**Background**

A national rehabilitation service fits adults who have lost an arm above the elbow. Its present hooks and single-motion hands leave wearers unable to carry shopping or shape a grip. It will tender for a powered left arm prosthesis with elbow, wrist and five-fingered hand, controlled by the stump's muscle signals. It expects to order 100 a year.

**Goals**

- Lift 6.8 kg held in the palm, with the upper arm hanging and the wrist active.
- Move every finger joint on its own, as the training programme requires.
- Bend the elbow at least 110 degrees and the wrist, toward palm and back of the hand, at least 50 degrees each way, and turn the hand through at least 270 degrees. Elbow and wrist reach 100 degrees a second.
- Let the wearer lean on the heel of the hand with 500 N.
- If power fails, keep hold of the load. A helper must then be able to free a digit by hand, without tools.
- Run 4 hours on a charge at a mean 9 W.

**Constraints**

- Mass: at most 3.7 kg, harness excluded.
- Size: at most 100 mm across the knuckles without the thumb, 75 mm across the wrist so that it passes a sleeve, and 550 mm from elbow axis to fingertip.
- The middle size fits a stump 93 mm across, of which the last 100 mm is enclosed. The harness uses 25 mm webbing.
- The service's chargers are for 14.8 V lithium packs. IEC 60601-1 applies.
- Sweat, light rain and household dust.
- Price: at most €50,000 for each arm.
- The maker is a small medical-device firm with machining, sheet-metal, plastics, rubber and electronics workshops. It has regular suppliers for castings, forgings, extrusions, gears, heat treatment, plating and tooling.

---

## What 6.8 kg asks of each axis

The load weighs 67 N. Held in the palm with the forearm level, it hangs 355 mm from the elbow: 23.7 N m. The arm beyond the elbow adds about 4 N m (an estimated 1.7 kg at 0.25 m).

| Axis | Needs, N m | Gives, lasting / peak |
|---|---|---|
| Elbow | 28 | 31 / 54 |
| Wrist deviation | 6.5 (67 N at 87 mm, and the hand) | 8 / 13.6 |
| Wrist flexion | 4.3 (67 N at 58 mm, and the hand) | 8 / 13.6 |
| Wrist rotation, wrist bent 60° and tilted 30° sideways | 5 (67 N at 67 mm, and the hand) | 8 / 13.6 |
| Knuckles, thumb base | 0.8 (17 N at 46 mm) | 0.84 / 1.5 |
| Thumb swing | 0.8 | 0.94 / 2.9 |
| Middle joints | 0.17 (17 N at 10 mm) | 0.42 / 1.3; little finger 0.19 / 0.54 |
| End joints | 0.07 (5 N at 15 mm) | 0.11 / 0.32 |
| Finger spread | 0.02 (the finger's weight) | 0.16 / 0.48 |

The 17 N is a quarter of the 67 N with which four fingers press the load against the palm, at a friction of 0.5 on two sides. The thumb is counted as one more finger.

## Nineteen motors in a hand 90 mm wide

1. **Motors sit at the joints.** Tendons from the forearm would keep the fingers slim, but would cross three wrist axes. At 5 mm from the flexion axis, 60 degrees of wrist travel pulls a tendon by 5 mm and opens the grip. One motor a finger with linkages is cheaper, but can't move single joints.
2. **Gearmotors of 12, 10, 8 and 6 mm.** Index and middle finger stand 19.5 mm apart and their bases are 14 mm wide. A 16 mm motor would need 18 mm, leaving 1.5 mm and no room to spread.
3. **Worms hold the grip.** Spur gears would need 19 brakes. A worm of module 0.5 on 5.25 mm has a lead angle of 5.4 degrees and locks from a static friction of about 0.09. It costs efficiency: 0.087 N m × 24 × 0.4 = 0.84 N m at a knuckle.
4. **The worm has its own bearings.** When a knuckle slips at 2.2 N m, its wheel pushes back with 367 N (at 6 mm). A hardened spindle in two bronze bushes takes this, and the gearmotor's shaft floats in a socket and gives torque only.
5. **Knuckle wheels slip on steel hubs at 1.8 to 2.2 N m.** The gearmotor could give 2.61, but a hub that slips only above that, at up to 3.6 N m, lets 600 N onto a tooth. The tooth's root is 3.3 mm wide and 1.1 mm thick, and the force acts some 0.5 mm above it: 600 × 0.5 / (3.3 × 1.1² / 6) = 450 MPa, while hard-drawn bronze yields at about 400. At 2.2 N m it is 275 MPa. The hand controller holds these motors to 0.9 A, or 1.5 N m. The hub slips above that, so the grip holds, yet a helper can prise a digit open. Sensors on the axles read the joints themselves, so a slip loses no zero.

## Three wrist axes inside a sleeve

6. **One drive, used three times.** Each fits a bore of 26 mm and is 34 mm long. The elbow's strain wave set is 60 mm across, and catalogue sets near 30 mm carry only some 2 N m. So we make a stepped planetary reducer: the cage turns 70 times as fast as the output and the sun 4 times as fast again, 280 to 1. At an estimated efficiency of 0.6 the motor must give 8 / 168 = 0.048 N m, and gives 0.055. At rest its static friction should lock the stage, so no brake is fitted; that is to be tested. But 0.6 forward means about 2 − 1/0.6 = 0.33 backward, so once shaken loose it runs on. Each drive needs a spring-applied brake of 13.6 / 280 = 0.05 N m on its rotor, which costs length. Which brake fits the bore round the cable tube, and how far barrels and stays then move out, is still to be worked out.
7. **Flexion and deviation have second bearings.** A push on the palm's middle stands 17.5 mm from the flexion drive's crossed roller and would tilt it. A stay on the far side, 30 mm away, shares 500 N as about 210 and 290 N.
8. **A slip ring under the rotator** lets the hand turn without end. Wires run through the hollow rotation and flexion drives, and in a loop beside the deviation drive.
9. **A soft wrist shell.** The sleeve limit leaves no room for a rigid one outside the moving hand, so its TPU wings bend up to 6 mm aside.

## An elbow that carries 28 N m and must not drop it

10. **Strain wave gear, 120 to 1.** A worm would halve the efficiency where most power flows. At 0.7 the motor needs 28 / 84 = 0.33 N m and has 0.42. This gear can be driven backwards, so a spring-applied brake holds 0.3 × 120 = 36 N m when power goes.
11. **Two side plates and two thin-section bearings** carry the forearm. A 6 mm dowel between lugs ends the travel.
12. **A 50.8 × 1.6 mm aluminium tube is the forearm's spine.** At the battery window its open section still has about 1,080 mm³, so 28 N m gives 26 MPa. Rotator, slip ring, controller and pack stand in line inside it.
13. **Upper-arm rotation is set by hand** against an acetal ring pressed by a disc spring: 1,300 N × 36 mm × 0.2 is about 9 N m, and the thrust washer adds some 2. A motor here would add mass above the elbow.

## Power and signals

14. Four 18650 cells give 14.8 V × 3 Ah = 44 Wh; 4 hours at 9 W take 36. The pack slides out and is charged off the arm, so the wearer is never joined to the mains.
15. Sixteen electrodes and three vibrators sit in the socket's rubber cuff. A CAN bus links the boards. The power button's second pole feeds the elbow's brake, so switching off stops the elbow.
16. One flat lead runs along each digit past the axles. Loose cores, which twist and bend singly, cross the wrist. Sweat would creep between the contacts of bare boards, so all are lacquered, with their plugs masked.

## Making 100 a year

The price aim rules out tooling wherever a printed or machined piece will do.

- **Covers, socket, cradle:** PA12, printed from powder, so each socket fits its wearer without a mould.
- **Bones, chassis, brackets, elbow:** 7075-T6, milled or turned. The same end bone serves all five digits.
- **Forearm tube:** 6061-T6, sawn, bored and milled.
- **Worms, spindles, planets, reducer rings:** 16MnCr5, case-hardened. Wrist shafts, cages, hubs and axles: 42CrMo4.
- **Wheels and bushes:** phosphor bronze, turned, the wheels hobbed.
- **Skins:** silicone, pressed. **Cuff:** chloroprene, pressed. **Wrist shell:** TPU, our one injection mould.
- **Friction ring, thrust ring, grommets:** acetal, turned.
- **Cable tubes:** stainless steel, sawn. **Boards:** FR4, assembled and lacquered in our electronics workshop.
- **Bought:** motors, strain wave set, bearings, needles, pins, brakes, slip ring, cells, electrodes, sensors, connectors, screws.

## Assembly and service

1. Fit guides, worms, spindles, rear bushes and gearmotors into the bones; pin the digits together on square axles.
2. Mount thumb and fingers on the palm chassis.
3. Load planets into cages; stack each wrist drive from behind and close it with its nut.
4. Build the elbow together with its side plates, then add socket plate, turntable, socket, cuff, its controller and lid.
5. Slide the tube over the battery cradle; add rotator, wrist and hand.
6. Put on the knuckle skin and close the palm's shells over it; pull on the digits' skins and bond their plates; close the forearm, its service door and the elbow covers.
7. Slide in the pack. One thumb screw releases it; the door reaches the controller's plugs for wrist and rotator.

## Check against the brief

- **6.8 kg:** met by the elbow, as tabled. The wrist has the torque if its reducers' efficiency, estimated at 0.6, is at least 6.5 / (280 × 0.055) = 0.42, and until its drivers cut the current for heat: both are to be measured on the first drive before release. The grip is to be tested on the first hand, with the knuckles held to 1.5 N m, since it depends on how the fingers share the load.
- **Single finger joints:** met, 19 driven axes.
- **Range:** met: elbow 125 degrees, wrist flexion 60 each way, rotation endless.
- **100 degrees a second:** laid out for 120, but not shown. The elbow's motor, at 0.055 N m an ampere, then generates 251 rad/s × 0.055 = 13.8 V against the pack's 14.8, and still 11.5 V at 100 degrees a second. That leaves too little for its resistance as the pack runs down, so it needs a winding of fewer turns, and its bridge more current. The wrist motors, at 0.048 N m for 2 A, generate 489 rad/s × 0.024 = 11.7 V at 100 degrees a second, so they and their drivers need the same change; then all are to be tested under load.
- **Leaning with 500 N:** to be tested.
- **Power failure:** not met until the wrist has its brakes, as its stage may creep when shaken; holding is then to be tested. Freeing a digit is to be tested too: a straight one takes about 18 to 27 N at its tip, a curled one more.
- **4 hours:** met by the sum above with a new pack; to be confirmed in wear. Cells age, and below 36 / 44.4 = 81% of its capacity the pack must be replaced.
- **Mass:** estimated at 3.0 kg without the wrist brakes; to be weighed with them.
- **Size:** met as drawn: about 90 mm at the knuckles, 65 at the wrist (71 with a wing pressed out), 496 to the fingertip. The wrist brakes must still fit within the 75 mm.
- **Stump, webbing, charger voltage:** met: bore 93 mm, depth 100, slots 26 mm wide, 14.8 V.
- **IEC 60601-1, sweat, rain and dust:** to be tested.
- **Price:** not costed. Printed covers, the repeated wrist drive and the shared end bone serve it.

Weak spots:
- With the upper arm raised level, about 2 kg in the hand turns the friction joint. The forearm could then drop its load, so instructions and training allow 0.5 kg with the arm raised: with the arm's own 4 N m that makes 5.7 N m, about half of what the joint holds. The joint is still to be measured when worn and damp; if 5.7 N m isn't well below what it then holds, the limit comes down.
- Bronze knuckle wheels have an estimated margin of 1.4 against yielding when their hubs slip, and need a wear test: teeth that wear thin and strip before the hub slips drop the load. The margin costs squeeze, as the knuckles give 1.5 N m at their peak where the motors could give 2.6.
- The thumb can touch the palm shells when swing and base are both at their outer ends, so the controller keeps 5 degrees away.
- The wrist drivers may reach an estimated 90 °C, to be measured on the first drive. Each cuts its motor's current by its own temperature, at a setting that keeps the bare metal ring below 48 °C, so that it can't burn a hand. The setting is to be found on that drive, before anyone wears the arm. Heavy lifts may then need pauses, in which the wrist's brakes must hold the load.

The model that follows still lacks the wrist brakes and the windings of fewer turns. The brakes keep a load from falling on someone, so they hold up its release.

design.py (build123d, millimetres) builds the pieces and their assembly, and ends with product, the parts list, where each made piece names the folder of its shop programs. Its other words: bodies: what moves as one, the first standing still; joins: how the copies of a body hold; joints: a tree, each at 0 in the pose drawn; stops: copies that meet at the end of a range; couples: gears, screws, belts and cables; cables: drawn only; order: each copy with the way it comes from, and how far; show: about six seconds of the product at work; stands: false if it is held, hung or bolted down; mounted: what a wall, door or bench holds; slings: cloth or cord fast to two bodies; yearly: how many are made in a year; spec: the ratings, loads, sizes and flows of such a product; drives: what moves each axis; tools: tool points with their payload; tolerances: datums, sizes and fits that matter, by piece. Part 1 of 6:

FILE: design.py
"""Myoelectric left arm for an amputation above the elbow: socket, elbow, three wrist axes and a hand with a motor at every joint."""
import math
from bisect import bisect
from collections import defaultdict, namedtuple
from functools import cache
from itertools import accumulate

from build123d import *


# ---------------------------------------------------------------- the limb
# Heights h count from the line that divides the metal ring. In the hand, u runs toward the little finger and d toward its back.

RING_Z = 460  # above the socket's rim
ELBOW_H = -250
HAND_TURN, FOREARM_TURN = 20, 50
PITCH = {2: 0.4, 2.5: 0.45, 3: 0.5, 4: 0.7, 5: 0.8}  # ISO 261
CLEAR = {2: 2.3, 2.5: 2.8, 3: 3.4, 4: 4.5}
BOND, RETAIN = 0.05, 0.03  # glue line; play of a seat that takes retaining compound
SEAT_GRIP = 0.012  # by which a seat is smaller than its ball bearing
JOURNAL_GRIP, PIN_GRIP = 0.006, 0.02  # of a ball bearing that is pressed onto its shaft, and of a reamed hole on its hardened pin
END_FLOAT = 0.2  # of a rotor's shaft between its bearings, so that no clamp load passes the balls
OVERRUN = 0.5  # degrees from the end of a range to the metal stop

# ---------------------------------------------------------------- worm stages of the hand

MODULE, PRESSURE_ANGLE, SHIFT, BACKLASH = 0.5, 25, 0.25, 0.04  # the shift thickens the roots of the wheels' teeth
LEAD = math.pi * MODULE
WORM_D, WORM_L, WORM_FLOAT = 5.25, 6.6, 0.03  # pitch diameter, length, end play
WORM_END, WORM_CHAMFER = 3.9, 0.9  # the chamfers run down to the root, and leave the thread no feather edge
LEAD_ANGLE = math.degrees(math.atan(MODULE / WORM_D))
THREAD_SLOPE = math.tan(math.radians(PRESSURE_ANGLE))
HORN = MODULE / 4  # by which a wheel's rim rises on both sides of its throat
SHAFT_D, SHAFT_FLAT, SHAFT_PLAY, JOURNAL_PLAY = 2.5, 1, 0.04, 0.03  # of the gearmotors' shafts and the worms' spindles
COLLAR_D, COLLAR_T = 5.2, 0.6  # on a spindle, between its worm and its rear bush
REAR_THREAD, REAR_PITCH, REAR_THREAD_L, REAR_BORE, REAR_NOSE, REAR_SLOT = 6, 0.5, 2.2, 4, 5.3, (1.2, 0.5)  # that bush, M6 x 0.5
MOTOR_PILOT, DOG_W, DOG_L, DOG_FLOAT = 0.6, 1.6, 2, 0.1  # a gearmotor's pilot enters the bush, and the two flats on its shaft a socket in the spindle
# Coreless motors with a planetary head and two leads, by diameter; speed in degrees a second and torques in N m at the shaft, amperes at the peak
Gearmotor = namedtuple("Gearmotor", "length grams volts ratio speed rated peak amps")
GEARMOTORS = {6: Gearmotor(19, 2.8, 6, 136, 3000, 0.017, 0.05, 0.7), 8: Gearmotor(24, 6, 6, 102, 1760, 0.03, 0.085, 0.7),
              10: Gearmotor(31, 12, 12, 94, 2040, 0.065, 0.2, 0.9), 12: Gearmotor(32, 18, 12, 72, 2500, 0.087, 0.272, 1.54)}
MOTOR_PLAY = 0.2
FINGER_TEETH, ROOT_TEETH, SWING_TEETH = 16, 24, 36
CENTRES = {z: (z * MODULE + WORM_D) / 2 + SHIFT * MODULE for z in (FINGER_TEETH, ROOT_TEETH, SWING_TEETH)}
WORM_Z = CENTRES[FINGER_TEETH]
KNUCKLE_DROP, KNUCKLE_SETBACK = CENTRES[ROOT_TEETH] - WORM_Z, 0.8  # a knuckle's axle lies toward the palm for its larger wheel; its worm lies back for a thick front wall
SLIP_D, SLIP_GRIP = 7, 0.015  # a knuckle's wheel sits on a steel hub, picked by size to slip at 1.8 to 2.2 N m
KNUCKLE_PEAK = 1.5  # N m, to which the hand controller holds a knuckle's motor, at 0.9 A; it spares the wheel's teeth and stays below the slip
WHEEL_FACE, WHEEL_SLOT = 3.3, 3.4
WHEEL_RELIEF = (-7.4, 2.2, 1.7)  # for a knuckle's wheel, behind the worm's window: x, half width, z
WINDOW, WALL_END, WINDOW_R = 4.7, 6.2, 1.25  # from the window's middle to the inside and the outside of its end walls
FORK_W, FORK_SLOT, CHEEK, FORK_TOP, FORK_BROW, FORK_CHIN = 10, 6.8, 3.8, 10.25, 9.4, 4.2
TONGUE_W, TONGUE_R, SHOULDER = 6.7, 3.4, 6.5
AXLE, AXLE_PLAY, SQUARE_GRIP = 3, 0.04, 0.02  # wheels and tongues are pressed onto their squares
BUSH_D, BUSH_L = 4.5, (FORK_W - FORK_SLOT) / 2
GUIDE_D, GUIDE_PLAY, GUIDE_BORE, GUIDE_FLANGE, GUIDE_FLANGE_T = 3.5, 0.15, 2, 4.4, 0.7
WORM_TO = WINDOW - GUIDE_FLANGE_T - WORM_FLOAT / 2  # along the worm, from its window's middle
WORM_FROM = WORM_TO - WORM_L
COLLAR_FROM, SPINDLE_FROM, SOCKET_TO = WORM_FROM - COLLAR_T, MOTOR_PILOT + DOG_FLOAT - WALL_END, MOTOR_PILOT + DOG_L + 2 * DOG_FLOAT - WALL_END
BUSH_GRIP = 0.03  # by which a flanged bush is larger than its seat
MAGNET, ANGLE_SENSOR, ANGLE_SENSOR_Z = (2, 0.8), (3, 2.4, 0.8), 2.9  # a magnet on each axle's end, and a Hall sensor beside it on the fork
LEAD_D, FLAT_D, LEAD_Y, LEAD_Z = 1, 0.6, 5.4, -1.6  # the flat lead along each digit passes the axles on the pad's side
SIGNAL_D, POWER_D, CORE_D, PAIR_D = 2, 3.6, 1.05, 0.5  # the last two are the loose cores of the wrist's loom

# ---------------------------------------------------------------- digits

# first: knuckle to middle joint, which lies rise toward the back; second: on to the end joint; fold: how far before the middle joint the skin folds; drop: of the root's axle
Digit = namedtuple("Digit", "first rise second fold drop motor shoulder bends rows dome plates")
# Skin rows: x along the digit, y across, z from the pad to the back, fullness, twist
FINGER = Digit(44, 0.2, 20, 4, KNUCKLE_DROP, 10, SHOULDER, (18, 35), [
    (-4, -8.4, 8.4, -5.4, 12.8, 2.9, 0), (7, -8.8, 8.8, -5.6, 15.9, 2.9, 0), (16, -8.8, 8.8, -5.8, 15.9, 2.9, 0), (26, -8.8, 8.8, -5.6, 15.9, 2.9, 0),
    (35, -8.6, 8.6, -4.8, 15.7, 2.9, 0), (40, -8.9, 8.9, -4.8, 15.5, 2.9, 0), (45, -8.2, 8.2, -4.5, 14.4, 2.9, 0), (52, -7.9, 7.9, -4.4, 13.5, 2.9, 0),
    (59, -7.8, 7.8, -4.5, 13.6, 2.9, 0), (64, -8, 8, -4.8, 14.4, 2.9, 0), (70, -7.7, 7.7, -3.6, 14.5, 2.9, 0), (78, -7.3, 7.3, -1.5, 14.5, 2.8, 0),
    (86.5, -6.8, 6.8, 0.6, 14.3, 2.5, 0)], 7, [(9, 35, 8.8), (2, 13, 7.5), (5, 20, 9)])
LITTLE = Digit(37, -0.1, 17, 3, KNUCKLE_DROP, 8, SHOULDER, (17, 28), [
    (-4, -7.3, 7.3, -5.4, 13.4, 3.2, 0), (7, -7.6, 8.4, -5.6, 14.4, 3.1, 0), (16, -7.6, 9.2, -5.8, 14, 3.1, 0), (27, -7.3, 9.1, -5.6, 13.9, 3.1, 0),
    (34, -7.4, 9, -5.7, 13.7, 3.1, 0), (39, -7.2, 8.6, -5.4, 12.9, 3.1, 0), (44, -7.1, 8.2, -5.3, 12.5, 3, 0), (49, -7.1, 7.9, -5.5, 12.9, 3, 0),
    (54, -7.2, 7.7, -5.7, 13.5, 3, 0), (61, -7, 7.2, -4.2, 13.6, 2.9, 0), (68, -6.8, 6.8, -2, 13.5, 2.7, 0), (76.5, -6.4, 6.4, 0, 13.2, 2.4, 0)],
    6, [(9, 29, 9), (2, 10.5, 8), (5, 20, 9.5)])
THUMB = Digit(46, 0.9, 24, 4, 0, 10, 8.5, (9, 31), [
    (-8, -14, 17, -29, 9, 2.1, -25), (0, -16.3, 19, -33.5, 12.8, 2.1, -25), (10, -18.8, 20.3, -35, 15.6, 2.1, -25), (20, -21, 21.3, -34.6, 16.5, 2.1, -25),
    (30, -22.6, 21.8, -32.8, 16, 2.15, -25), (38, -22, 20.8, -30, 15.2, 2.25, -22), (46, -17.8, 17.5, -25, 14.2, 2.4, -14), (54, -11.8, 12, -15, 13.7, 2.5, -5),
    (62, -8.6, 9, -6.6, 13.8, 2.6, 0), (70, -7.9, 8.6, -4.6, 14.5, 2.6, 0), (78, -7.8, 8.7, -3.4, 14.6, 2.5, 0), (86, -7.2, 8, -1.6, 14.5, 2.5, 0),
    (94, -6.2, 7, 1.2, 14.3, 2.4, 0)], 7, [  # the thumb's plates are outlines, seen from its back
    [(22, 8, 3), (32, 0.3, 12), (42.5, 0.3, 5), (42.5, 14, 4), (22, 14, 2)], [(-1.5, -1, 6), (23.5, -4.4, 5), (23.5, 13, 2), (-1.5, 13, 5)],
    [(-0.2, -5.9, 4), (21, -5.2, 14), (28.5, 1, 4), (28.5, 12), (-0.2, 12, 2)]])
THUMB_PLATE_Z = 7.5
END_TUBE, END_MOTOR = 21, 6  # the end bone's length and its motor, alike in all digits
CAP_D, CAP_SEAT, CAP_SPIGOT, CAP_ROOM, CAP_END, CAP_R = 9, 8, 2.5, 0.8, 0.9, 2.5  # a hard cap over that motor's tail and leads
CAP_TIP = WALL_END + GEARMOTORS[END_MOTOR].length + CAP_ROOM + CAP_END
MOUND_DOME, MOUND_WALL = 7, 1.8
MOUND_HEM, MOUND_HEM_T = 2.5, 1.3  # how far its hem reaches behind the palm frame
SKIN_BEND = 12  # length over which the skin turns at a joint
PLATE_PROUD, PLATE_GAP, PLATE_CORNER = 0.4, 0.15, 4
CREASE_W, CREASE_DEPTH, CREASE_STEP, CREASE_LEAN = 0.8, 0.5, 2.6, 22
HOOD_R, HOOD_START = 11.5, -3
SENSOR, SENSOR_BACK, KEEL_Z = (6, 5, 0.5), 6.4, 1.5
FORK_SWEEP = 11.5

FINGERS = {"index": (-31.7, 133.8, -3.7, 0, 0, (-14, 2)), "middle": (-12.2, 136.3, 3, 0, 1, None),
           "ring": (11, 128, 0, 0, 27, (-3, 12)), "little": (33.4, 120.8, 11, -14, 51, (-3, 12))}
KNUCKLE_X, BASE_TAIL, KNUCKLE_MOTOR, SPREAD_MOTOR = 16, 6, 12, 6
TRUNNION_D, TRUNNION_L, TRUNNION_BUSH, TRUNNION_FLANGE, TRUNNION_FLANGE_T = 8, 3.6, 10, 13, 0.5
TRUNNION_SCREW, TRUNNION_THREAD, TRUNNION_WASHER, TRUNNION_FLOAT = 2.5, 6, (2.7, 8, 0.8), 0.08
SPREAD_D, SPREAD_SQUARE, SPREAD_HUB = -8, 4, 10.5
SPREAD_GRIP, SPREAD_FLOAT = 0.015, 0.1  # its wheel sits on a steel hub, picked by size to slip at 2 to 2.4 N m, and clear of that hub's collar
SPREAD_LUGS, SPREAD_LUG_T, SPREAD_SCREW, SPREAD_TUBE = [(-10.5, -7.5), (-13.5, 7.5)], 2.5, 2.5, 18
STOP_RIBS, STOP_RIB_T, STOP_RIB_FACE, STOP_RIB_PLAY = [("index", "middle"), ("ring", "little")], 2.5, 4, 0.1  # on the chassis, between these fingers' bases
SHELL_ROOM = 0.35  # of the palm's shells round the little finger's base and spread wheel
SPREAD_MAGNET, SPREAD_SENSOR_X = (5.6, 1.5), -9.7  # y and z on a base's tail, and the sensor behind it on the chassis
ANCHOR_ARM, ANCHOR_TURN = 9.6, 14  # keeps the middle finger from spreading
THUMB_AT, THUMB_SWING, THUMB_LIFT = (-20, -10.25, 75), 30, 32
SWING_H, SWING_MOTOR, SWING_SETBACK, SWING_TUBE = 98.5, 10, 0.8, 16
YOKE_D, YOKE_FLAT, YOKE_L, YOKE_BUSH = 14, 6.6, 30, 16
YOKE_FLANGE, YOKE_FLANGE_T, YOKE_FLOAT = 17.6, 0.8, 0.1  # the swing wheel's hub runs between the flanges of the two bushes
SWING_MAGNET = (12.05, 14, 1.5)  # a ring on the motor of the thumb's root
EYE_R, EYE_T, EYE_GAP, SWING_SLOT = 9.5, 3, 7, (8.2, 8.9)  # the thumb frame's two eyes, and the slot's floor under motor and guide
EAR_SCREWS, EAR_T, EAR_L = [(x, y) for x in (-5.5, 5.5) for y in (-9.3, 9.3)], 5, 5.4
SWING_HUB = EYE_GAP - 2 * YOKE_FLANGE_T - YOKE_FLOAT

# ---------------------------------------------------------------- palm

# h, u from and to, d from and to, shift of the widest line, fullness of the back and of the palm's two sides, twist
PALM_ROWS = [(46, -34.3, 30.5, -22, 19, 0, 2.7, 3.5, 3, 0), (60, -35.3, 35, -22, 19, 0.5, 2.9, 3.5, 3, 0), (70, -36.5, 38.4, -21, 18.5, 1.5, 3.2, 3.6, 3, 0),
             (85, -38.5, 42, -19.5, 17.7, 2.5, 3.7, 4, 3.1, 0), (105, -41.5, 44.5, -18.3, 17.3, 3.5, 4.3, 4.7, 3.3, 0),
             (125, -43.5, 45.5, -17.7, 17.2, 4, 4.6, 5, 3.3, 0), (152, -44, 45.5, -16.5, 17.2, 4, 4.6, 5, 3.3, 0)]
WALL, SEAM_D, SEAM_GAP = 1.6, -3.2, 0.1
HEEL_SEAM = [(6, 45), (6, 64), (SEAM_D, 73)]  # d, h: below the thumb the frame reaches further round
EAR_SEAM = [(-2.2, 110), (-6.4, 120.4), (-2.2, 124)]  # d, h: above the thumb the back shell reaches forward
PALM_TOP = [(-48, 144.2), (-42, 145.2), (-34, 145.8), (-24, 145), (-11.5, 143.6), (1, 141), (13.5, 137.8), (26, 134), (35, 131), (41, 129), (49, 126.5)]
PALM_RIM = [(0, 50.9), (50, 50.7), (90, 51), (135, 55), (180, 56.3), (225, 55), (270, 52.4), (305, 52.4), (360, 50.9)]  # degrees from the palm's side, h
PAD = [(-29.3, 137.6), (-27.6, 140.7), (-22.8, 141.5), (-11.3, 139.9), (5.2, 136.7), (19.7, 132.7), (29.7, 128.7), (34.7, 123.6), (35.6, 113.4), (35.1, 99.7),
       (33.2, 86), (29.3, 76.4), (23.6, 71.4), (14.8, 70), (8.1, 71.3), (5.4, 76), (4.9, 86.5), (3.1, 98.1), (-2.2, 109.1), (-10.8, 118.9), (-20.6, 125.6), (-27.4, 131.4)]
PAD_PROUD, PAD_SUNK = 0.5, 0.7
PAD_STUDS, STUD_D, BARB = [(-20, 134), (2, 130), (28, 121), (3, 113), (28, 98), (17, 75)], 2.4, 0.6
HEM, HEM_LIP, HEM_T, HEM_LOW = 3.6, 1.5, 1, 125.6  # the hems that the shells trap: their width, that of the lip over them, their wall, the lowest h of the upper one
MOUND = [(-50, 126), (-40, 126.5), (-32.5, 126.2), (-23.8, 124), (-13.6, 118.1), (-4.6, 108.3), (0.6, 97), (1.6, 86.5), (-1.2, 75.6), (-7.7, 68.3),
         (-16.8, 64.2), (-26.1, 62.3), (-33, 63.6), (-37, 66)]
MOUND_FOOT = [(-20.5, 61.8), (-18.5, 63.2), (-15.9, 64.9), (-13.3, 66.2), (-9, 68), (-6, 70.2), (-2.9, 73.6)]  # d, h: its edges, seen from the side
MOUND_TOP = [(-17.5, 127.2), (-15, 126.4), (-12, 125.1), (-9, 123), (-6, 120.3), (-2.9, 117)]
# The skin over the knuckles: u, h of its crest, d of its crest, fullness behind and in front
KNUCKLE_ROWS = [(-43.3, 151, 4, 2, 2), (-42, 159, 4, 2, 2), (-39, 165, 4, 2, 1.9), (-33, 169.5, 3, 2, 1.85), (-27, 167.5, 3, 2, 1.95), (-22, 162.5, 3, 2.3, 2.5),
                (-17, 166.5, 3, 2, 2), (-10.5, 169.5, 3, 2, 1.85), (-4.5, 166.5, 2, 2, 1.95), (1, 159.5, 0, 2.2, 2.5), (5, 160, -3, 2.4, 2.35),
                (11, 162, -4.5, 2.4, 2.4), (17, 159, -4, 2.6, 2.3), (24, 147, -4, 2.8, 3), (29, 149, -6.5, 3.1, 3), (35, 150.5, -5.5, 3.6, 3.2),
                (40, 149, -2, 3.6, 3), (43.5, 144, 1.5, 3, 2.6), (45.2, 136, 4, 2, 2)]
KNUCKLE_WALL, KNUCKLE_GAP = 1.8, 0.5  # a bead of silicone fills the gap round each finger, and bonds its skin in
ROOT_CREASE_D, ROOT_CREASES = 1.4, [  # the fold under each finger, as an arc through u, d, h
    [(-40.9, -7.3, 158.2), (-34.5, -9, 162), (-26.9, -10, 162)], [(-18.7, -9.8, 161.4), (-11.5, -9.4, 162.5), (-3.7, -9.6, 161.5)],
    [(2, -13.1, 155.5), (9, -14.9, 153.2), (17.3, -14.6, 152.1)], [(25.7, -15.6, 142.8), (32, -14.9, 138.6), (40, -12.3, 135.5)]]

CHASSIS_T = 3
CHASSIS = [(-33, 65, 2), (33, 65, 2), (39, 88, 10), (41.5, 112, 10), (41.5, 128.5, 8), (24, 129, 4), (16, 136.5, 6), (1, 136.5, 4), (-6, 144.5, 6),
           (-20, 144.5, 6), (-26, 142, 4), (-40, 142, 8), (-39.5, 112, 10), (-36, 85, 10)]
CHASSIS_WINDOWS = [(-31.3, 21.5, 91.9, 105.1, 1.7), (-1.5, 9, 69, 87, 4)]  # the first takes the thumb frame
FRAME_SCREWS = [(11.5, 110.5), (13.5, 87), (26, 80)]
BACK_SCREWS = [(-35, 106), (-31, 77), (30.5, 72), (35, 91)]
SHELL_BOSS, SHELL_WELL, SHELL_SEAT = 6.8, 5, 5.2
FOOT_END, FOOT_FROM, FOOT_TO, FOOT_T, FOOT_RIB = 18, 65, 82, 5, 11  # the flexion bracket's foot
SUNK_FOOT_SCREWS, STAY_FOOT_SCREWS = ([(u, h) for h in (69.5, 77.5)] for u in (-6, 13.5))  # the second pair holds the flexion stay too
FOOT_SCREWS = SUNK_FOOT_SCREWS + STAY_FOOT_SCREWS
HAND_BOARD, HAND_BOARD_AT, HAND_BOARD_HOLES, BOARD_T = (47, 38), (2.7, 8.2, 79), [(-19.6, -0.7), (13, 5.5)], 1.6
HAND_PLUGS = {"wrist": (-13.3, 10), "index": (-8, -4.3), "middle": (-8, -15.5), "ring": (12, -15.5), "little": (12, -4.3), "thumb": (0.5, 6)}

# ---------------------------------------------------------------- wrist

ROTATOR_H, DEVIATION_H, FLEXION_H, FLEXION_D = -6.2, 18, 49, -3
DEVIATION_FACE, FLEXION_FACE = 17, -21  # d and u of the two drives' output faces
DEVIATION_RANGE, FLEXION_RANGE, STOP_RIM = (-15, 30), (-60, 60), (11.3, 13.8, 2.5)  # the rims that stop the brackets: radii, height
BARREL_D, BARREL_L, BORE, LIP_D, LIP = 30, 34, 26, 22, 1
ROLLER_W, ROLLER_SPLIT, HUB_D, HUB_PROUD, HUB_PILOT, HUB_GAP = 5, 20.5, 15, 2, 2.2, 0.5  # a bracket seats on its spacer, clear of the hub's end
HUB_CIRCLE, HUB_SCREW_TURNS, HUB_PIN_TURNS, HUB_PIN = 10.4, (90, 210, 330), (30, 150), (3, 8)  # three M2.5 clamp a bracket, two dowels carry its torque
HUB_PIN_HOLE, SPACER_D, SPACER_BORE, HUB_GROOVE, HUB_GROOVE_END = 3.02, 19.5, 15.5, (3.2, 2.6), 8
HUB_SCREW_L, HUB_PIN_L = 4.7, 4.5  # the depths of their holes in the hub
REDUCER_L, BAFFLE_L, STATOR_L, SHIELD_L, DRIVER_T, NUT_L = 10.3, 2.1, 8, 3.2, 1, 3.4
REDUCER_Z = -LIP - ROLLER_W
STATOR_Z = REDUCER_Z - REDUCER_L - BAFFLE_L
DRIVER_Z = STATOR_Z - STATOR_L - SHIELD_L
STATOR_BORE, ROTOR_D, ROTOR_BORE, COIL_ROOM, RECESS_D = 16, 15.4, 7, 1.3, 23.2
SMALL_BEARING = (6, 10, 2.5)  # MR106
SHIELD_BOSS, SHIELD_GAP = 13, 0.2  # the rear bearing's boss lies inside the coils, so far from the rotor
SHAFT_BORE, ROTOR_SEAT_L = 4.4, 7  # the seat leaves room for the sun's hob
TUBE_D, TUBE_WALL, TUBE_FROM, TUBE_TO = 4, 0.5, -36, -0.5
NUT_THREAD, NUT_PITCH, NUT_RIM, NUT_RECESS, NUT_BORE, NUT_SLOT = 27, 1, 0.8, 24.2, 22, (2.4, 1)
LEAD_HOLE, LEAD_CIRCLE, DRIVER_D, DRIVER_HOLE, DRIVER_PLUG_X = 3, 19.5, 25.8, 4.6, -9
DOWEL_Z, DOWEL, DOWEL_SEAT = -14, (3, 3), 3.1
# The reducer: a sun drives stepped planets, which roll in a fixed ring and turn an output ring. At rest it locks itself. It runs in grease with molybdenum disulphide.
Gear = namedtuple("Gear", "teeth shift")
SUN, REAR_PLANET, FIXED_RING, FRONT_PLANET, OUTPUT_RING = Gear(24, -0.62), Gear(24, 0.3), Gear(72, -0.02), Gear(23, 0.45), Gear(70, 0.62)
GEAR_MODULE, PLANETS, ORBIT = 0.3, 4, 7.1  # the shifts bring all three meshes to this distance
CAGE_RATIO = OUTPUT_RING.teeth * REAR_PLANET.teeth / (OUTPUT_RING.teeth * REAR_PLANET.teeth - FIXED_RING.teeth * FRONT_PLANET.teeth)
WRIST_RATIO, PLANET_RATIO = CAGE_RATIO * (1 + FIXED_RING.teeth / SUN.teeth), -CAGE_RATIO * FIXED_RING.teeth / REAR_PLANET.teeth
GEAR_PLAY, RING_ADDENDUM = 0.03, 0.85  # the backlash comes off the outer teeth; the rings' teeth are cut short, in modules
SUN_FACE, PLANET_FACE, PLANET_NECK, PLANET_BORE, PLANET_FLOAT = 2, 3.3, (5.8, 0.4), 4.04, 0.05
PLANET_PIN, NEEDLE = (2, 9), (1, 6.8)
CAGE_D, CAGE_PLATE, CAGE_WINDOW, CAGE_PILOT, CAGE_FLOAT, SUN_WAY = 20, 1, (10.6, 1.25), 6.1, 0.1, 8  # its windows: width, corners; the sun passes the last
OUTPUT_D, OUTPUT_WEB, OUTPUT_GAP, BROACH_RELIEF, SKIRT_BORE = 24.1, 1, 0.2, 22.3, 24.3
WEB_Z = REDUCER_Z - OUTPUT_WEB  # inside the output's cup
FRONT_PLANET_Z = WEB_Z - CAGE_FLOAT - CAGE_PLATE - PLANET_FLOAT - PLANET_FACE  # the rear faces of both gears
REAR_PLANET_Z = FRONT_PLANET_Z - PLANET_NECK[1] - PLANET_FACE
NOSE_BEARING_Z, SUN_Z = WEB_Z + CAGE_FLOAT, REAR_PLANET_Z + PLANET_FACE - SUN_FACE
BRACKET_T, BRACKET_R, BRACKET_ROOT, CHEEK_ROUND, CROSS_FILLET = 5.5, 10.5, 11.5, 2, 2.6
JOURNAL_CAP, JOURNAL_L, CAP_NOTCH = (27.2, 2.5), 2.9, (7.4, 2.4)  # it shuts the deviation barrel; its notch for the driver's lead: inner end, half width
STAY_R, STAY_NECK, STAY_FOOT_T, STAY_SCREWS = 7, 5.5, 2, [(u, -21.6) for u in (-9, 9)]  # the stay carries that journal
STAY_FOOT = [(-11.5, -19.6, 1), (-11.5, -23.1, 1), (-6, -25, 5), (6, -25, 5), (11.5, -23.1, 1), (11.5, -19.6, 1)]
STAY_NOTCH = [(-12, 0), (-12, -26.2, 1.7), (-6, -28.2, 5), (6, -28.2, 5), (12, -26.2, 1.7), (12, 0)]  # in the upper ring, with room to draw the stay off
BEARING_RIM, BEARING_PLAY, BEARING_LEAD = 1.5, 0.08, 0.2  # the flexion drive's nut is the bearing of a second stay: its length, its play, and the lead-in of both
HOOP_D, HOOP_BORE, HOOP_T, HOOP_EDGE, HOOP_FILLETS, HOOP_GAP, STAY_BAR = 28, 19.5, 3, 1, (6, 2.1), 0.3, (7, 8)  # that stay's hoop, so far from the barrel, and its bar on the chassis
HOOP_FACE = FLEXION_FACE + BARREL_L + HOOP_GAP
DISC_D, DISC_TOP, DISC_HOLES = 52, 0.15, (-15, -165)
THRUST_BORE, THRUST_T, THRUST_PLAY = 44, 1.5, 0.03
RING_D, RING_TOP, RING_FOOT, RING_GAP = 62, 6.2, -6.3, 0.15
RING_BEAD, RING_SEAT, RING_FLANGE, RING_BORE = 1.4, 58, 2, 39
RING_SCREWS = [(46, a) for a in (0, 180, 215, 325)]  # diameter, angle
ROTATOR_D, SPIGOT_D, SPIGOT_TOP, SPIGOT_L, SHELL_GROOVE = 36, 47.9, -9, 8, (55.2, 59.4, 1.8)
SLIP_RING, SLIP_SCREWS = (16, 20, 2), 31.5  # body diameter, length, flange; three M2 on this circle

WRIST_SHELL = [(30.3, 6.2), (31.2, 10.5), (31.95, 15), (32.35, 21), (32.5, 29), (32.62, 38), (32.74, 47)]  # radius, h
WRIST_WALL, SCOOP_TURN = 1.4, -4
SCOOP = [(0, 16.8), (15, 17.2), (27, 19.5), (37, 24.5), (46, 31.5), (55, 38), (65, 43), (77, 45.2), (90, 45.4)]  # degrees from the scoop's middle, h
SLEEVE_ROWS = [(1, -27.4, 27.4, -27.4, 27.4, 0, 2, 2, 2, 0), (8, -27.4, 27.4, -27.4, 27.4, 0, 2, 2, 2, 0), (13, -29.6, 29.6, -29.4, 29.4, 0, 2, 2, 2, 0), (20, -30.8, 30.8, -29.8, 29.8, 0, 2, 2, 2, 0), (32, -30.9, 30.4, -26.3, 26.8, 0, 2.1, 2.2, 2.1, 0),
               (45, -30.7, 29.6, -22.3, 21.3, 0, 2.3, 2.7, 2.6, 0), (52, -34, 31.5, -21.4, 18.7, 0, 2.7, 3.4, 2.9, 0), (60, -34.6, 34.2, -21.3, 18.3, 0.5, 2.8, 3.4, 2.9, 0)]
SLEEVE_WALL, SLEEVE_CUFF = 1.2, 1.4  # its upper end is thicker, and rebated under the palm's shells
SHELL_FOOT, SHELL_BEAD, SHELL_BARB = 3.2, 1.5, 0.5  # the shell snaps into the ring, on the sleeve's hem

# ---------------------------------------------------------------- forearm

FOREARM = [(29.5, -4.6), (29.1, -25), (28.7, -49), (29, -75), (31, -110), (34.2, -150), (36.3, -185), (36.5, -235)]  # radius, h
DOOR_TURN, DOOR_GAP, DOOR_LEDGE = -17, 0.2, 1.5
DOOR = [(-17.6, -13.5, 7.5), (17.6, -13.5, 7.5), (10.3, -48, 90), (9, -97, 7), (-9, -97, 7), (-10.3, -48, 90)]
DOOR_SCREW_HS, LEDGE_T, SCREW_SEAT, SCREW_WELL, SCREW_BOSS = (-54, -90), 0.9, 27.2, 6.2, 8.6
FRAME_D, FRAME_WALL, FRAME_FOOT, FRAME_SEAT, FRAME_SEAT_L = 50.8, 1.6, -206, 48, 10.5
SPIGOT_SCREW_H, NECK_SCREW_H, SHELL_SCREW_HS = -13, -201, {90: -66, 270: -104}  # the shells' upper screws, by degrees round the tube
SHELL_TURNS, NECK_TURNS = (90, 270), [a + b for a in (90, 270) for b in (-45, -22.5, 0, 22.5, 45)]  # the shells' lower screws are two of the neck's ten
RIVET_NUT, RIVET_HEAD, RIVET_THREAD = (5, 6.9), (8, 0.8), 3.7  # M3, as set
PLUG_WINDOW, PACK_WINDOW = (-20, 12, -84, -60, 3.2), (-19.9, 19.9, -196, -123.8, 3.2)  # in the front and the back of the tube: x, h, corners
BUTTON_H, BUTTON_SEAT, BUTTON_HOLE, PORT_D, PANEL_T = -84, 28.6, 12.2, 19, 2
BUTTON_LUGS = [(x, y) for x in (-2.5, 2.5) for y in (-1.9, 1.9)]  # of its two poles
BATTERY, BATTERY_H = (37, 68, 9.25), -193.9  # four 18650 cells; the pack slides out of the forearm's back and is charged off the arm
CASE_WALL, CASE_EDGE, CASE_SPLIT, NOSE_WALL = 0.9, 1, 7, 1  # its hard case, the y at which that is parted, and the nose that holds its socket above the cells
HATCH, HATCH_SCREW_H, HATCH_SEAT = (-19.9, 19.9, -196, -98, 3), -105, 28.5  # the pack's cover and its thumb screw
CONTACTS, CONTACT_X, CONTACT_H, PACK_SOCKET_L = (16, 3.4, 8), -5.2, -118, 10
BLADE, BLADE_PITCH = (0.8, 5, 5), 5  # plus, minus, thermistor
CRADLE_D, CRADLE_FOOT, CRADLE_TOP, DECK_Y, CRADLE_FORK = 47.2, -196, -61, 0, (9, 21.8)
CRADLE_ROOF, CRADLE_RAIL = 1.4, 9.5  # the roof over the pack, and the half width of the rails beside it
CASE_HALF, CASE_FOOT, CASE_TOP = BATTERY[0] / 2 + BOND + CASE_WALL, BATTERY_H - BOND - CASE_WALL, BATTERY_H + BATTERY[1] + BOND + CASE_WALL
BLADE_XS, BLADE_Y = [CONTACT_X + k * BLADE_PITCH for k in (-1, 0, 1)], DECK_Y + 4 + CONTACTS[1]
NOSE_HALF, NOSE_TOP = CONTACTS[0] / 2 + BOND + NOSE_WALL, CONTACT_H + CONTACTS[2] / 2 + BOND + NOSE_WALL
NOSE_WINDOW = (CONTACT_X - NOSE_HALF - 1.2, CONTACT_X + NOSE_HALF + 1.2, PACK_WINDOW[3] - 8, NOSE_TOP + 1.2, PACK_WINDOW[4])
ARM_BOARD, ARM_BOARD_H, ARM_BOARD_HOLES = (40, 62), -92, [(x, y) for x in (-16, 16) for y in (-27, 27)]
ARM_PLUGS = {"battery": (CONTACT_X - BLADE_PITCH / 2, CONTACT_H - ARM_BOARD_H), "thermistor": (-16.5, -19), "elbow motor": (5, -25), "elbow sensors": (16.4, -18.8), "brake": (16.5, -9), "cuff": (16.5, 3.6), "button": (-16.5, 11.3),
             "wrist": (-6.3, 26), "rotator": (6.6, 26)}

# ---------------------------------------------------------------- elbow and socket; z runs along the elbow's axis, y up the forearm

GEAR_OD, GEAR_W, GEAR_PCD, GEAR_N, GEAR_HOLE, GEAR_L, GEAR_PD = 60, 6.5, 54, 12, 3.5, 32.5, 43.18  # strain wave set, size 17
GEAR_BOSS, GEAR_BORE, GEAR_BPCD, GEAR_BN, GEAR_BHOLE, GEAR_P, GEAR_HUB, GEAR_SHAFT, GEAR_RATIO = 27.2, 11, 19, 6, 5.5, 4.6, 18.8, 8, 120
GEAR_Z, GEAR_TURN = -15, 15
GEAR_TOP, FLEX_Z = GEAR_Z + GEAR_W, GEAR_Z + GEAR_P + GEAR_W - GEAR_L
MOTOR_OD, MOTOR_STACK, MOTOR_COILS, MOTOR_GAP_D, MOTOR_GAP, MOTOR_BORE, MOTOR_RIM, MOTOR_Z = 50, 14, 4, 35, 0.6, 26, 1.6, 3
ELBOW_D, ELBOW_HALF, ELBOW_LID, CUP_BORE, NECK_TOP, NECK_BORE = 72, 29.5, 26.5, 45, FRAME_FOOT - ELBOW_H, 40
THIN_BEARING, ROTOR_BEARING = (50, 65, 7), (8, 16, 5)
JOURNAL_Z, LID_SCREWS, NECK_SPIGOT, NECK_HOLE, NECK_HOLE_Z, NECK_WALL, LID_SKIRT = 30, 65.5, 10, 11.5, 14, 3.5, 56
CARRIER_T, CARRIER_BOSS, FRONT_BEARING_Z, REAR_BEARING_Z = 5.5, 24, -2.6, 24
BRAKE_D, BRAKE_L, BRAKE_SCREWS, BRAKE_ROOM = 34, 10, 28, 44
CHEEK_D, CHEEK_T, CHEEK_LIP, CHEEK_SCREWS, LEG_W, LEG_L, LEG_SCREW_X, LEG_SCREW_WELL = 80, 8, 61, 72, 34, 78, 11, 4.2
COVER_SCREW_YS, COVER_SEAT, CABLE_WINDOW_Y = (-48, -70), 1.5, -59
OUTPUT_T, OUTPUT_HUB, OUTPUT_HUB_T = 3, 30, 2
STOP_PIN, STOP_R, STOP_TURN, LUG_ROOT, LUG_SPAN = (6, 12), 40, 286, 4, 19.5  # a dowel in the inner side plate, between two lugs of the housing
NECK_NOTCH, LID_SLOT = (13, 8), 9.525  # the cables' ways out of the neck and the lid
GUARD_R, GUARD_WALL, GUARD_RIB, GUARD_FROM, GUARD_GAP = 41.2, 1.6, 2, -25, (40, 140)
COVER_R, COVER_HALF, ELBOW_RANGE = 43.2, 45.2, 125
COVER_ROWS = [(-86, 44, 44, 2), (-76, 43.6, 43.8, 2.15), (-58, 40.5, 43.1, 2.8), (-40, 37.5, 42.6, 3.4), (-22, 36, 42, 3.4)]  # y, half depth, half width, fullness
SOCKET_PLATE_D, SOCKET_PLATE_T, PLATE_BUSH = 84, 8, (22, 7)
TURNTABLE_D, TURNTABLE_T, FRICTION_BORE, FRICTION_T, STUD, STUD_PITCH, STUD_L = 80, 6, 64, 2, 20, 1.5, 24  # M20 x 1.5
THRUST_WASHER, WASHER_SEAT, DISC_SPRING = (25, 42, 1), 0.8, (20.4, 40, 1.5, 2.3)  # AS 2542; DIN 2093 B40, with its fitted height
TURN_RANGE, TURN_PIN, TURN_PIN_R, TURN_SLOT = 90, (4, 10), 26, (5, 3.5)
PLATE_Z = RING_Z + ELBOW_H - LEG_L - SOCKET_PLATE_T
SOCKET_TOP, SOCKET_SCREWS, SOCKET_FLOOR, SOCKET_PILOT = PLATE_Z - FRICTION_T - TURNTABLE_T, 56, 6, 14
SOCKET = [(56, 0), (54.2, 10), (53.7, 28), (53.5, 58), (51.3, 80), (48.6, 100), (44, SOCKET_TOP)]  # radius, z: the middle size; each is printed to its wearer
STRAP_TURNS, STRAP_Z, STRAP_SLOT, STRAP_BAR = (0, 90, 180, 270), 12, (26, 3), (4, 7)  # loops for the harness's 25 mm webbing
SOCKET_HOLE, LINER_WALL, LINER_GRIP = 10, 0.5, 0.1
STUMP_L, LID_R, LID_T, BAY_R, LEAD_GROOVE = 100, 44.5, 2.4, 41, 1.4  # the controller lies in a bay over the stump's end
CUFF_BOARD, CUFF_BOARD_Z, CUFF_BOARD_HOLES, CUFF_PLUG_R, CUFF_ARM_PLUG = (60, 8), 108, (36, 3, 90), 26, (0, -10.5)
CUFF_D, CUFF_WALL, CUFF_FROM, CUFF_STEP, CUFF_TO = 102, 4.5, 20, 45, 58
ELECTRODE, ELECTRODES, VIBRATOR, VIBRATOR_SLOTS = (10, 20, 4), 16, (10, 3), (3.5, 7.5, 11.5)


# ---------------------------------------------------------------- sketches and lofts

CUT, KEEP = Mode.SUBTRACT, Mode.INTERSECT
UP = (Align.CENTER, Align.CENTER, Align.MIN)
SIDE = Plane.XZ  # a side view: its normal is -Y
ALONG_Z = Plane((0, 0, 0), x_dir=(0, 0, 1), z_dir=(0, 1, 0))  # X up the limb, Y across it, Z to its back


def polar(r, degrees):
    return r * math.cos(math.radians(degrees)), r * math.sin(math.radians(degrees))


def circle_of(d, count, start=0):
    return [polar(d / 2, start + k * 360 / count) for k in range(count)]


def outline(plane, *corners):
    """A face on the plane through corners (x, y) or (x, y, radius)."""
    with BuildSketch(plane) as sketch:
        with BuildLine():
            FilletPolyline(*[c[:2] for c in corners], radius=[c[2] if len(c) > 2 else 0 for c in corners], close=True)
        make_face()
    return sketch.sketch


def curved(plane, points, *corners):
    """A face on the plane inside a smooth curve, which closes on itself or over straight lines through the corners."""
    with BuildSketch(plane) as sketch:
        with BuildLine():
            Spline(*points, periodic=not corners)
            if corners:
                Polyline(points[-1], *corners, points[0])
        make_face()
    return sketch.sketch


def oblong(x0, x1, y0, y1, r=0):
    return (x0, y0, r), (x1, y0, r), (x1, y1, r), (x0, y1, r)


def arch(width, low, top, r):
    """A bone's section: straight flanks under a back with corners of radius r."""
    with BuildSketch(Plane.YZ) as sketch:
        with Locations((0, low)):
            Rectangle(width, top - r - low, align=(Align.CENTER, Align.MIN))
        with Locations(*{(side * (width / 2 - r), top - r) for side in (-1, 1)}):
            Circle(r)
        if width > 2 * r:
            with Locations((0, top - r)):
                Rectangle(width - 2 * r, 2 * r)
    return sketch.sketch


def flatted(d, flat):
    """A circle with a flat at x = flat."""
    with BuildSketch() as sketch:
        Circle(d / 2)
        with Locations((flat, 0)):
            Rectangle(d, d, align=(Align.MIN, Align.CENTER), mode=CUT)
    return sketch.sketch


def two_flats(d, across):
    """A circle with flats on both sides of Y."""
    with BuildSketch() as sketch:
        Circle(d / 2)
        Rectangle(across, d, mode=KEEP)
    return sketch.sketch


def square(side):
    return outline(Plane.XY, *oblong(-side / 2, side / 2, -side / 2, side / 2))


def prism(sketch, way, start, end):
    """The solid that the sketch sweeps from start to end along an axis."""
    return Solid.extrude(sketch.face().moved(Location(way.direction * start)), way.direction * (end - start))


def pull(sketch, way, start, end, mode=Mode.ADD):
    """Extrudes the sketch from start to end along an axis, in the part being built."""
    extrude(sketch.moved(Location(way.direction * start)), end - start, way.direction, mode=mode)


def flanks(sketch, width):
    """Thins the part being built to this width across Y, inside a side outline."""
    pull(sketch, Axis.Y, width / 2, 20, CUT)
    pull(sketch, Axis.Y, -20, -width / 2, CUT)


def spin(*corners, mode=Mode.ADD):
    """Revolves the section (r, z) in the part being built."""
    revolve(outline(Plane.XZ, *corners), Axis.Z, mode=mode)


def bush(bore, outside, length, flange=0, flange_t=0, lead=0.2):
    """Turns a bush in the part being built, from z = 0 upward, with its flange below."""
    r = outside / 2
    foot = [(bore / 2, -flange_t), (flange / 2, -flange_t), (flange / 2, 0)] if flange else [(bore / 2, 0)]
    spin(*foot, (r, 0), (r, length - lead), (r - lead, length), (bore / 2, length))


def rod(at, way, d, length):
    return Solid.make_cylinder(d / 2, length, Plane(at, z_dir=way))


def drill(spots, way, d, depth, mode=CUT):
    """Holes from each spot along the way; with Mode.ADD, bosses."""
    add([rod(at, way, d, depth) for at in spots], mode=mode)


def tap(spots, way, d, depth):
    """Blind threads, with the tap drill running on below them."""
    drill(spots, way, d, depth)
    drill(spots, way, round(d - PITCH[d], 2), depth + 2 * PITCH[d])


def sink(spots, way, d, depth, mode=CUT):
    """Clearance holes for countersunk screws of size d."""
    drill(spots, way, CLEAR[d], depth, mode)
    add([Solid.make_cone(1.12 * d, d / 2, 0.62 * d, Plane(at, z_dir=way)) for at in spots], mode=mode)


def level(points, z):
    return [(x, y, z) for x, y in points]

def between(rows, s, stations=None):
    """The row at s, on curves that pass through the rows and never overshoot them."""
    stations = stations or [r[0] for r in rows]
    k = min(max(bisect(stations, s) - 1, 0), len(rows) - 2)
    rate = lambda i, c: (rows[i + 1][c] - rows[i][c]) / (stations[i + 1] - stations[i])
    h = stations[k + 1] - stations[k]
    t, row = (s - stations[k]) / h, []
    for c in range(len(rows[0])):
        here = rate(k, c)
        p, q = (2 * here * r / (here + r) if here * r > 0 else 0 for r in (rate(max(k - 1, 0), c), rate(min(k + 1, len(rows) - 2), c)))
        row.append((1 + 2 * t) * (1 - t) ** 2 * rows[k][c] + t * (1 - t) ** 2 * h * p + t * t * (3 - 2 * t) * rows[k + 1][c] + t * t * (t - 1) * h * q)
    return row


def section(row, count=24):
    """Points round a row (x, y0, y1, z0, z1, shift of the widest line, fullness above, below at -y, below at +y, twist)."""
    x, y0, y1, z0, z1, shift, above, left, right, twist = row
    mid, (cos, sin), points = (z0 + z1) / 2 + shift, polar(1, twist), []
    for k in range(count):
        c, s = polar(1, 90 + k * 360 / count)
        n = above if s > 0 else left if c < 0 else right
        r = (abs(c) ** n + abs(s) ** n) ** (-1 / n)
        y, z = (y0 + y1) / 2 + r * c * (y1 - y0) / 2, mid + r * s * (z1 - mid if s > 0 else mid - z0)
        points.append((x, y * cos - z * sin, y * sin + z * cos))
    return points


def grown(rows, by):
    """The rows of a surface that lies so far outside these."""
    out = []
    for k, row in enumerate(rows):
        a, b = rows[max(k - 1, 0)], rows[min(k + 1, len(rows) - 1)]
        out.append((row[0], *(row[i] + by * (-1) ** i * min(math.hypot(1, (b[i] - a[i]) / (b[0] - a[0])), 1.8) for i in range(1, 5)), *row[5:]))
    return out


def dome(row, depth):
    """Rows that close an end over so much length."""
    x, y0, y1, z0, z1, shift, *full, twist = row
    y, z = (y0 + y1) / 2, (z0 + z1) / 2
    sizes = [polar(1, a) for a in (20, 40, 55, 70, 83)]
    return [(x + depth * s, y + (y0 - y) * c, y + (y1 - y) * c, z + (z0 - z) * c, z + (z1 - z) * c, shift * c, *(2 + (n - 2) * c for n in full), twist) for c, s in sizes]


def stations(rows, grow=0, foot=0, tip=0, step=3):
    """Rows at even steps over the surface; foot and tip are the lengths of domes beyond the first and the last row."""
    rows = grown(rows, grow)
    rows = (dome(rows[0], -foot - grow)[::-1] if foot else []) + rows + (dome(rows[-1], tip + grow) if tip else [])
    run = [0, *accumulate(math.hypot(b[0] - a[0], sum(abs(b[i] - a[i]) for i in range(1, 5)) / 4) for a, b in zip(rows, rows[1:]))]
    count = round(run[-1] / step)
    return [between(rows, run[-1] * k / count, run) for k in range(count + 1)]


def lofted(rows, place, count=24):
    """The smooth solid through the rows; place gives the frame in which each lies."""
    wires = [Wire([Edge.make_spline([Vector(p) for p in section(row, count)], periodic=True, parameters=list(range(count + 1)))]).moved(place(row[0])) for row in rows]
    return Solid.make_loft(wires)


def bent(joints, x):
    """The frame in which a digit's skin lies at x: it turns at each joint (x, z, angle, length of the bend)."""
    place = Location()
    for at, z, angle, length in joints:
        t = min(max((x - at) / length + 0.5, 0), 1)
        place = place * Pos(at, 0, z) * Rot(0, angle * t * t * (3 - 2 * t), 0) * Pos(-at, 0, -z)
    return place


def palm_depth(u, h, side, grow=0):
    """Where the palm's back (side 1) or front (side -1) lies."""
    _, u0, u1, d0, d1, shift, back, left, right, _ = between(grown(PALM_ROWS, grow), h)
    mid, across = (d0 + d1) / 2 + shift, (2 * u - u0 - u1) / (u1 - u0)
    n = back if side > 0 else left if across < 0 else right
    return mid + ((d1 if side > 0 else d0) - mid) * max(1 - abs(across) ** n, 0) ** (1 / n)



HAND = Pos(0, 0, RING_Z) * Rot(0, 0, HAND_TURN)
ARM = Pos(0, 0, RING_Z) * Rot(0, 0, FOREARM_TURN)
CUP = Rot(0, 0, FOREARM_TURN)
ELBOW = ARM * Plane((0, 0, ELBOW_H), x_dir=(0, 1, 0), z_dir=(1, 0, 0)).location
YOKE = Pos(*THUMB_AT) * Rot(0, 0, 90 + THUMB_SWING) * ALONG_Z.location
THUMB_ROOT = YOKE * Pos(0, 0, CENTRES[ROOT_TEETH]) * Rot(0, -THUMB_LIFT, 0)
ON_WORM = Plane((0, 0, 0), x_dir=(0, 0, -1), z_dir=(1, 0, 0)).location  # turns a worm's or a motor's Z onto X, with its X toward the wheel
ON_MOTOR = Pos(0, 0, WORM_Z) * ON_WORM  # the same, on the axis of an end bone's motor


def rolled(roll):
    """From a finger's spread axis to its knuckle."""
    return Pos(KNUCKLE_X, 0, WORM_Z) * Rot(roll, 0, 0) * Pos(0, 0, -WORM_Z)


def spread_frame(name, spread):
    """In the hand: on a finger's spread axis, with X along its base."""
    return Pos(FINGERS[name][0], 0, FINGERS[name][1]) * Rot(0, spread, 0) * ALONG_Z.location


def spread_sensor(name):
    return spread_frame(name, sum(FINGERS[name][5]) / 2) * Pos(SPREAD_SENSOR_X, SPREAD_MAGNET[0], 0) * Rot(0, 0, 90)


def knuckle(name):
    """In the hand: the frames of a finger's base and of its first bone."""
    _, _, spread, roll, bend, _ = FINGERS[name]
    base = spread_frame(name, spread) * rolled(roll)
    return base, base * Pos(0, 0, -KNUCKLE_DROP) * Rot(0, bend, 0) * Pos(0, 0, KNUCKLE_DROP)


def bones(digit):
    """In the first bone's frame: the frames of the three bones."""
    second = Pos(digit.first, 0, digit.rise) * Rot(0, digit.bends[0], 0)
    return Location(), second, second * Pos(digit.second, 0, 0) * Rot(0, digit.bends[1], 0)


def tube_r(motor):
    return max(motor + 2, FORK_W) / 2


# ---------------------------------------------------------------- skins and back plates of the digits

def folds(digit):
    """Along the skin, where it turns over the middle and the end joint, and at what z."""
    along, down = polar(digit.fold, digit.bends[0])
    return digit.first - along, digit.first - along + digit.fold + digit.second, digit.rise + down


def skin_frame(digit, x):
    middle, end, z = folds(digit)
    return bent([(middle, z, digit.bends[0], 20 if digit is THUMB else SKIN_BEND), (end, z, digit.bends[1], SKIN_BEND)], x)


def skin_rows(digit):
    return [(*r[:5], 0, r[5], r[5], r[5], r[6]) for r in digit.rows]


def digit_body(digit, grow=0):
    rows = stations(skin_rows(digit), grow, MOUND_DOME if digit is THUMB else 0, digit.dome, 2.6)
    return lofted(rows, lambda x: skin_frame(digit, x), 24 if digit is THUMB else 16)


def sheath(radius, top, *side):
    """The room of a bone in its skin: a round back, seen along it, and this outline, seen from the side."""
    w = radius + BOND
    with BuildPart() as room:
        pull(outline(Plane.YZ, (-w, -9), (w, -9), (w, top + BOND, w - BOND), (-w, top + BOND, w - BOND)), Axis.X, -20, 60)
        pull(outline(SIDE, *side), Axis.Y, -10, 10, KEEP)
    return room.part


def fork_room(x, z, way, top):
    """The outline round a fork on the axis (x, z) that points this way, from its chin over to the motor's tube."""
    return [(x + way * a, z + b) for a, b in ((3.2, -CHEEK - 0.15), (WALL_END + 0.15, 0.6), (WALL_END + 0.15, FORK_BROW + 0.1), (3, FORK_TOP + 0.1), (-2.7, FORK_TOP + 0.1), (-5.9, top + 0.3))]


def bone_rooms(digit):
    """The rooms of the three bones, in the first one's frame."""
    r, end_r, low, x, z = tube_r(digit.motor), tube_r(END_MOTOR), -CHEEK - 0.15, digit.first, digit.rise
    top, start, root = z + WORM_Z + r, digit.shoulder - 0.2, -TONGUE_R - 0.15
    belly = [(start, root - digit.drop / 3), (start + 3, root), (start + 8, root + 1), (x - 6, root + 1), (x - 3, z + low)]
    with BuildPart() as first:
        add(sheath(r, top, *belly, *fork_room(x, z, 1, WORM_Z + r), (start, top + 0.3)))
        flanks(outline(SIDE, *oblong(0, x + 10, -9, top - 2 * r - BOND)), FORK_W + 2 * BOND)
    second = sheath(end_r, WORM_Z + end_r, *oblong(0, digit.second, low, FORK_TOP + BOND))
    with BuildPart() as third:
        add(sheath(end_r, WORM_Z + end_r, *fork_room(0, 0, -1, WORM_Z + end_r), (END_TUBE + 0.1, WORM_Z + end_r + 0.3), (END_TUBE + 0.1, KEEL_Z - SENSOR[2]), (7, KEEL_Z - SENSOR[2]), (2.8, low)))
        add(ON_MOTOR * cap_body(BOND))
    return [place * room for place, room in zip(bones(digit), (first.part, second, third.part))]


def cap_body(grow=0):
    """Z runs along the end bone."""
    with BuildPart() as body:
        spin((0, END_TUBE - 1), (CAP_D / 2 + grow, END_TUBE - 1), (CAP_D / 2 + grow, CAP_TIP + grow, CAP_R + grow), (0, CAP_TIP + grow))
    return body.part


def plate_window(digit, k, grow=0):
    """What the plate on the k-th bone takes out of the skin's back."""
    if digit is THUMB:
        return bones(digit)[k] * prism(offset(outline(Plane.XY, *digit.plates[k]), grow, mode=Mode.PRIVATE), Axis.Z, THUMB_PLATE_Z - grow, 20)
    x0, x1, z = digit.plates[k]
    r = min(PLATE_CORNER, (x1 - x0) / 2 - 0.5) + grow
    return bones(digit)[k] * prism(outline(SIDE, (x0 - grow, z - grow, r), (x1 + grow, z - grow, r), (x1 + grow, 19), (x0 - grow, 19)), Axis.Y, -12, 12)


def fold_frame(digit, x, lean):
    """The plane of a fold that crosses the pad side at x and leans back toward the knuckle."""
    return skin_frame(digit, x) * Pos(x, 0, between(skin_rows(digit), x)[3]) * Rot(0, -lean, 0)


def crease(digit, x, lean):
    """A groove across the pad side, which runs out toward the flanks."""
    _, y0, y1, z0, z1, _, full, *_ = between(skin_rows(digit), x)
    half = (z1 - z0) / 2 / math.cos(math.radians(lean))
    floor = [(y, z) for _, y, z in section((0, y0 + CREASE_DEPTH / 2, y1 - CREASE_DEPTH / 2, CREASE_DEPTH, 2 * half, 0, full, full, full, 0), 16)[5:12]]
    floor = [(y0 - 0.6, half), *floor, (y1 + 0.6, half)]
    face = curved(Plane.YZ, floor, (y1 + 3, half), (y1 + 3, -3), (y0 - 3, -3), (y0 - 3, half))
    return fold_frame(digit, x, lean) * prism(face, Axis.X, -CREASE_W / 2, CREASE_W / 2)


def beyond_seam(digit, k):
    """The skins of a digit meet in the folds of its middle (k = 1) and its end joint (k = 2)."""
    x = folds(digit)[k - 1] + (-0.5 if digit is THUMB else 1 if k == 2 else CREASE_STEP / 2)
    lean = 0 if digit is THUMB else CREASE_LEAN * k / 2
    return fold_frame(digit, x, lean) * prism(outline(SIDE, (0, -12), (0, 9), (31 * math.tan(math.radians(1.6 * lean)), 40), (70, 40), (70, -50), (10, -50)), Axis.Y, -30, 30)


def before_seam_of(digit, k):
    with BuildPart() as rest:
        Box(300, 150, 150)
        add(beyond_seam(digit, k), mode=CUT)
    return rest.part


def lead_way(digit, k):
    """The groove for the digit's lead beside the k-th bone, and the room of the angle sensor on its fork."""
    low, high, sensor = LEAD_Z - 0.5, 0.8, ANGLE_SENSOR_Z + ANGLE_SENSOR[1] / 2 + 0.2
    x, z, pad = digit.first, digit.rise, END_TUBE - SENSOR_BACK
    side = [[(-5, z + low), (x + 2, z + low), (x + 2, z + sensor), (x - 4.5, z + sensor), (x - 8, z + high), (-5, z + high)], oblong(-1, digit.second + 1, low, 1.3),
            [(-2, low), (3, low), (8, 0.6), (pad + 1, 0.6), (pad + 1, 2), (5, 2), (2, sensor), (-2, sensor)]][k]
    return bones(digit)[k] * prism(outline(SIDE, *side), Axis.Y, -FORK_W / 2 - ANGLE_SENSOR[2] - 0.1, -4)


def wheel_room(digit, k):
    return bones(digit)[k] * rod((0, -2, 0), (0, 1, 0), (FINGER_TEETH + 2) * MODULE + 0.3, 4)


def before_root(gap=0):
    x = HOOD_START - gap
    return prism(outline(SIDE, (x + 6, -8), (x + 6, -30), (-30, -30), (-30, 40), (x, 40), (x, -1.5)), Axis.Y, -30, 30)


# What shapes a skin: its outer body, what is cut from outside, and the rooms that its core fills

def root_skin_tools(digit):
    hood = [(HOOD_START - 3, -9), (digit.shoulder - 0.2, -9), (digit.shoulder + 0.1, -3), (digit.shoulder + 0.1, FORK_BROW + 0.1), (3.5, HOOD_R - 0.4), (0, HOOD_R), (HOOD_START - 3, HOOD_R - 0.8)]
    mouth = sheath(FORK_W / 2 + 0.1, HOOD_R + 1.6, *hood) if digit is LITTLE else prism(outline(SIDE, *hood), Axis.Y, -FORK_W / 2 - 0.2, FORK_W / 2 + 0.2)
    leads = prism(outline(SIDE, (-4, -9), (2, -9), (3, -4), (9, -1.9), (digit.shoulder + 0.1, 8), (4, 8), (4, 2.5), (-4, 2.5)), Axis.Y, -FORK_W / 2 - ANGLE_SENSOR[2] - 0.1, -4)  # and the knuckle's sensor
    outside = [before_root(), beyond_seam(digit, 1), plate_window(digit, 0, PLATE_GAP), crease(digit, folds(digit)[0] - CREASE_STEP / 2, CREASE_LEAN / 2)]
    return digit_body(digit), outside, [*bone_rooms(digit)[:2], wheel_room(digit, 1), lead_way(digit, 0), mouth, leads]


def middle_skin_tools(digit):
    middle, end, _ = folds(digit)
    creases = [crease(digit, middle + CREASE_STEP / 2 + 0.2, CREASE_LEAN / 2), crease(digit, end - CREASE_STEP, CREASE_LEAN)]
    outside = [before_seam_of(digit, 1), beyond_seam(digit, 2), plate_window(digit, 1, PLATE_GAP), *creases]
    return digit_body(digit), outside, [*bone_rooms(digit), wheel_room(digit, 1), wheel_room(digit, 2), *(lead_way(digit, k) for k in range(3))]


def tip_skin_tools(digit):
    outside = [before_seam_of(digit, 2), plate_window(digit, 2, PLATE_GAP)] + [crease(digit, folds(digit)[1] + 1.2, CREASE_LEAN)] * (digit is not THUMB)
    return digit_body(digit), outside, [*bone_rooms(digit)[1:], wheel_room(digit, 2), lead_way(digit, 2)]


def thumb_skin_tools():
    hem = THUMB_ROOT.inverse() * mound_hem()
    frame, *others = (THUMB_ROOT.inverse() * cutter for cutter in round_the_mound())
    outside = [beyond_seam(THUMB, 2), *(plate_window(THUMB, k, PLATE_GAP) for k in (0, 1)), frame - hem, *others]
    return digit_body(THUMB) + hem, outside, [*bone_rooms(THUMB), wheel_room(THUMB, 1), wheel_room(THUMB, 2), *(lead_way(THUMB, k) for k in range(3)), mound_room()]
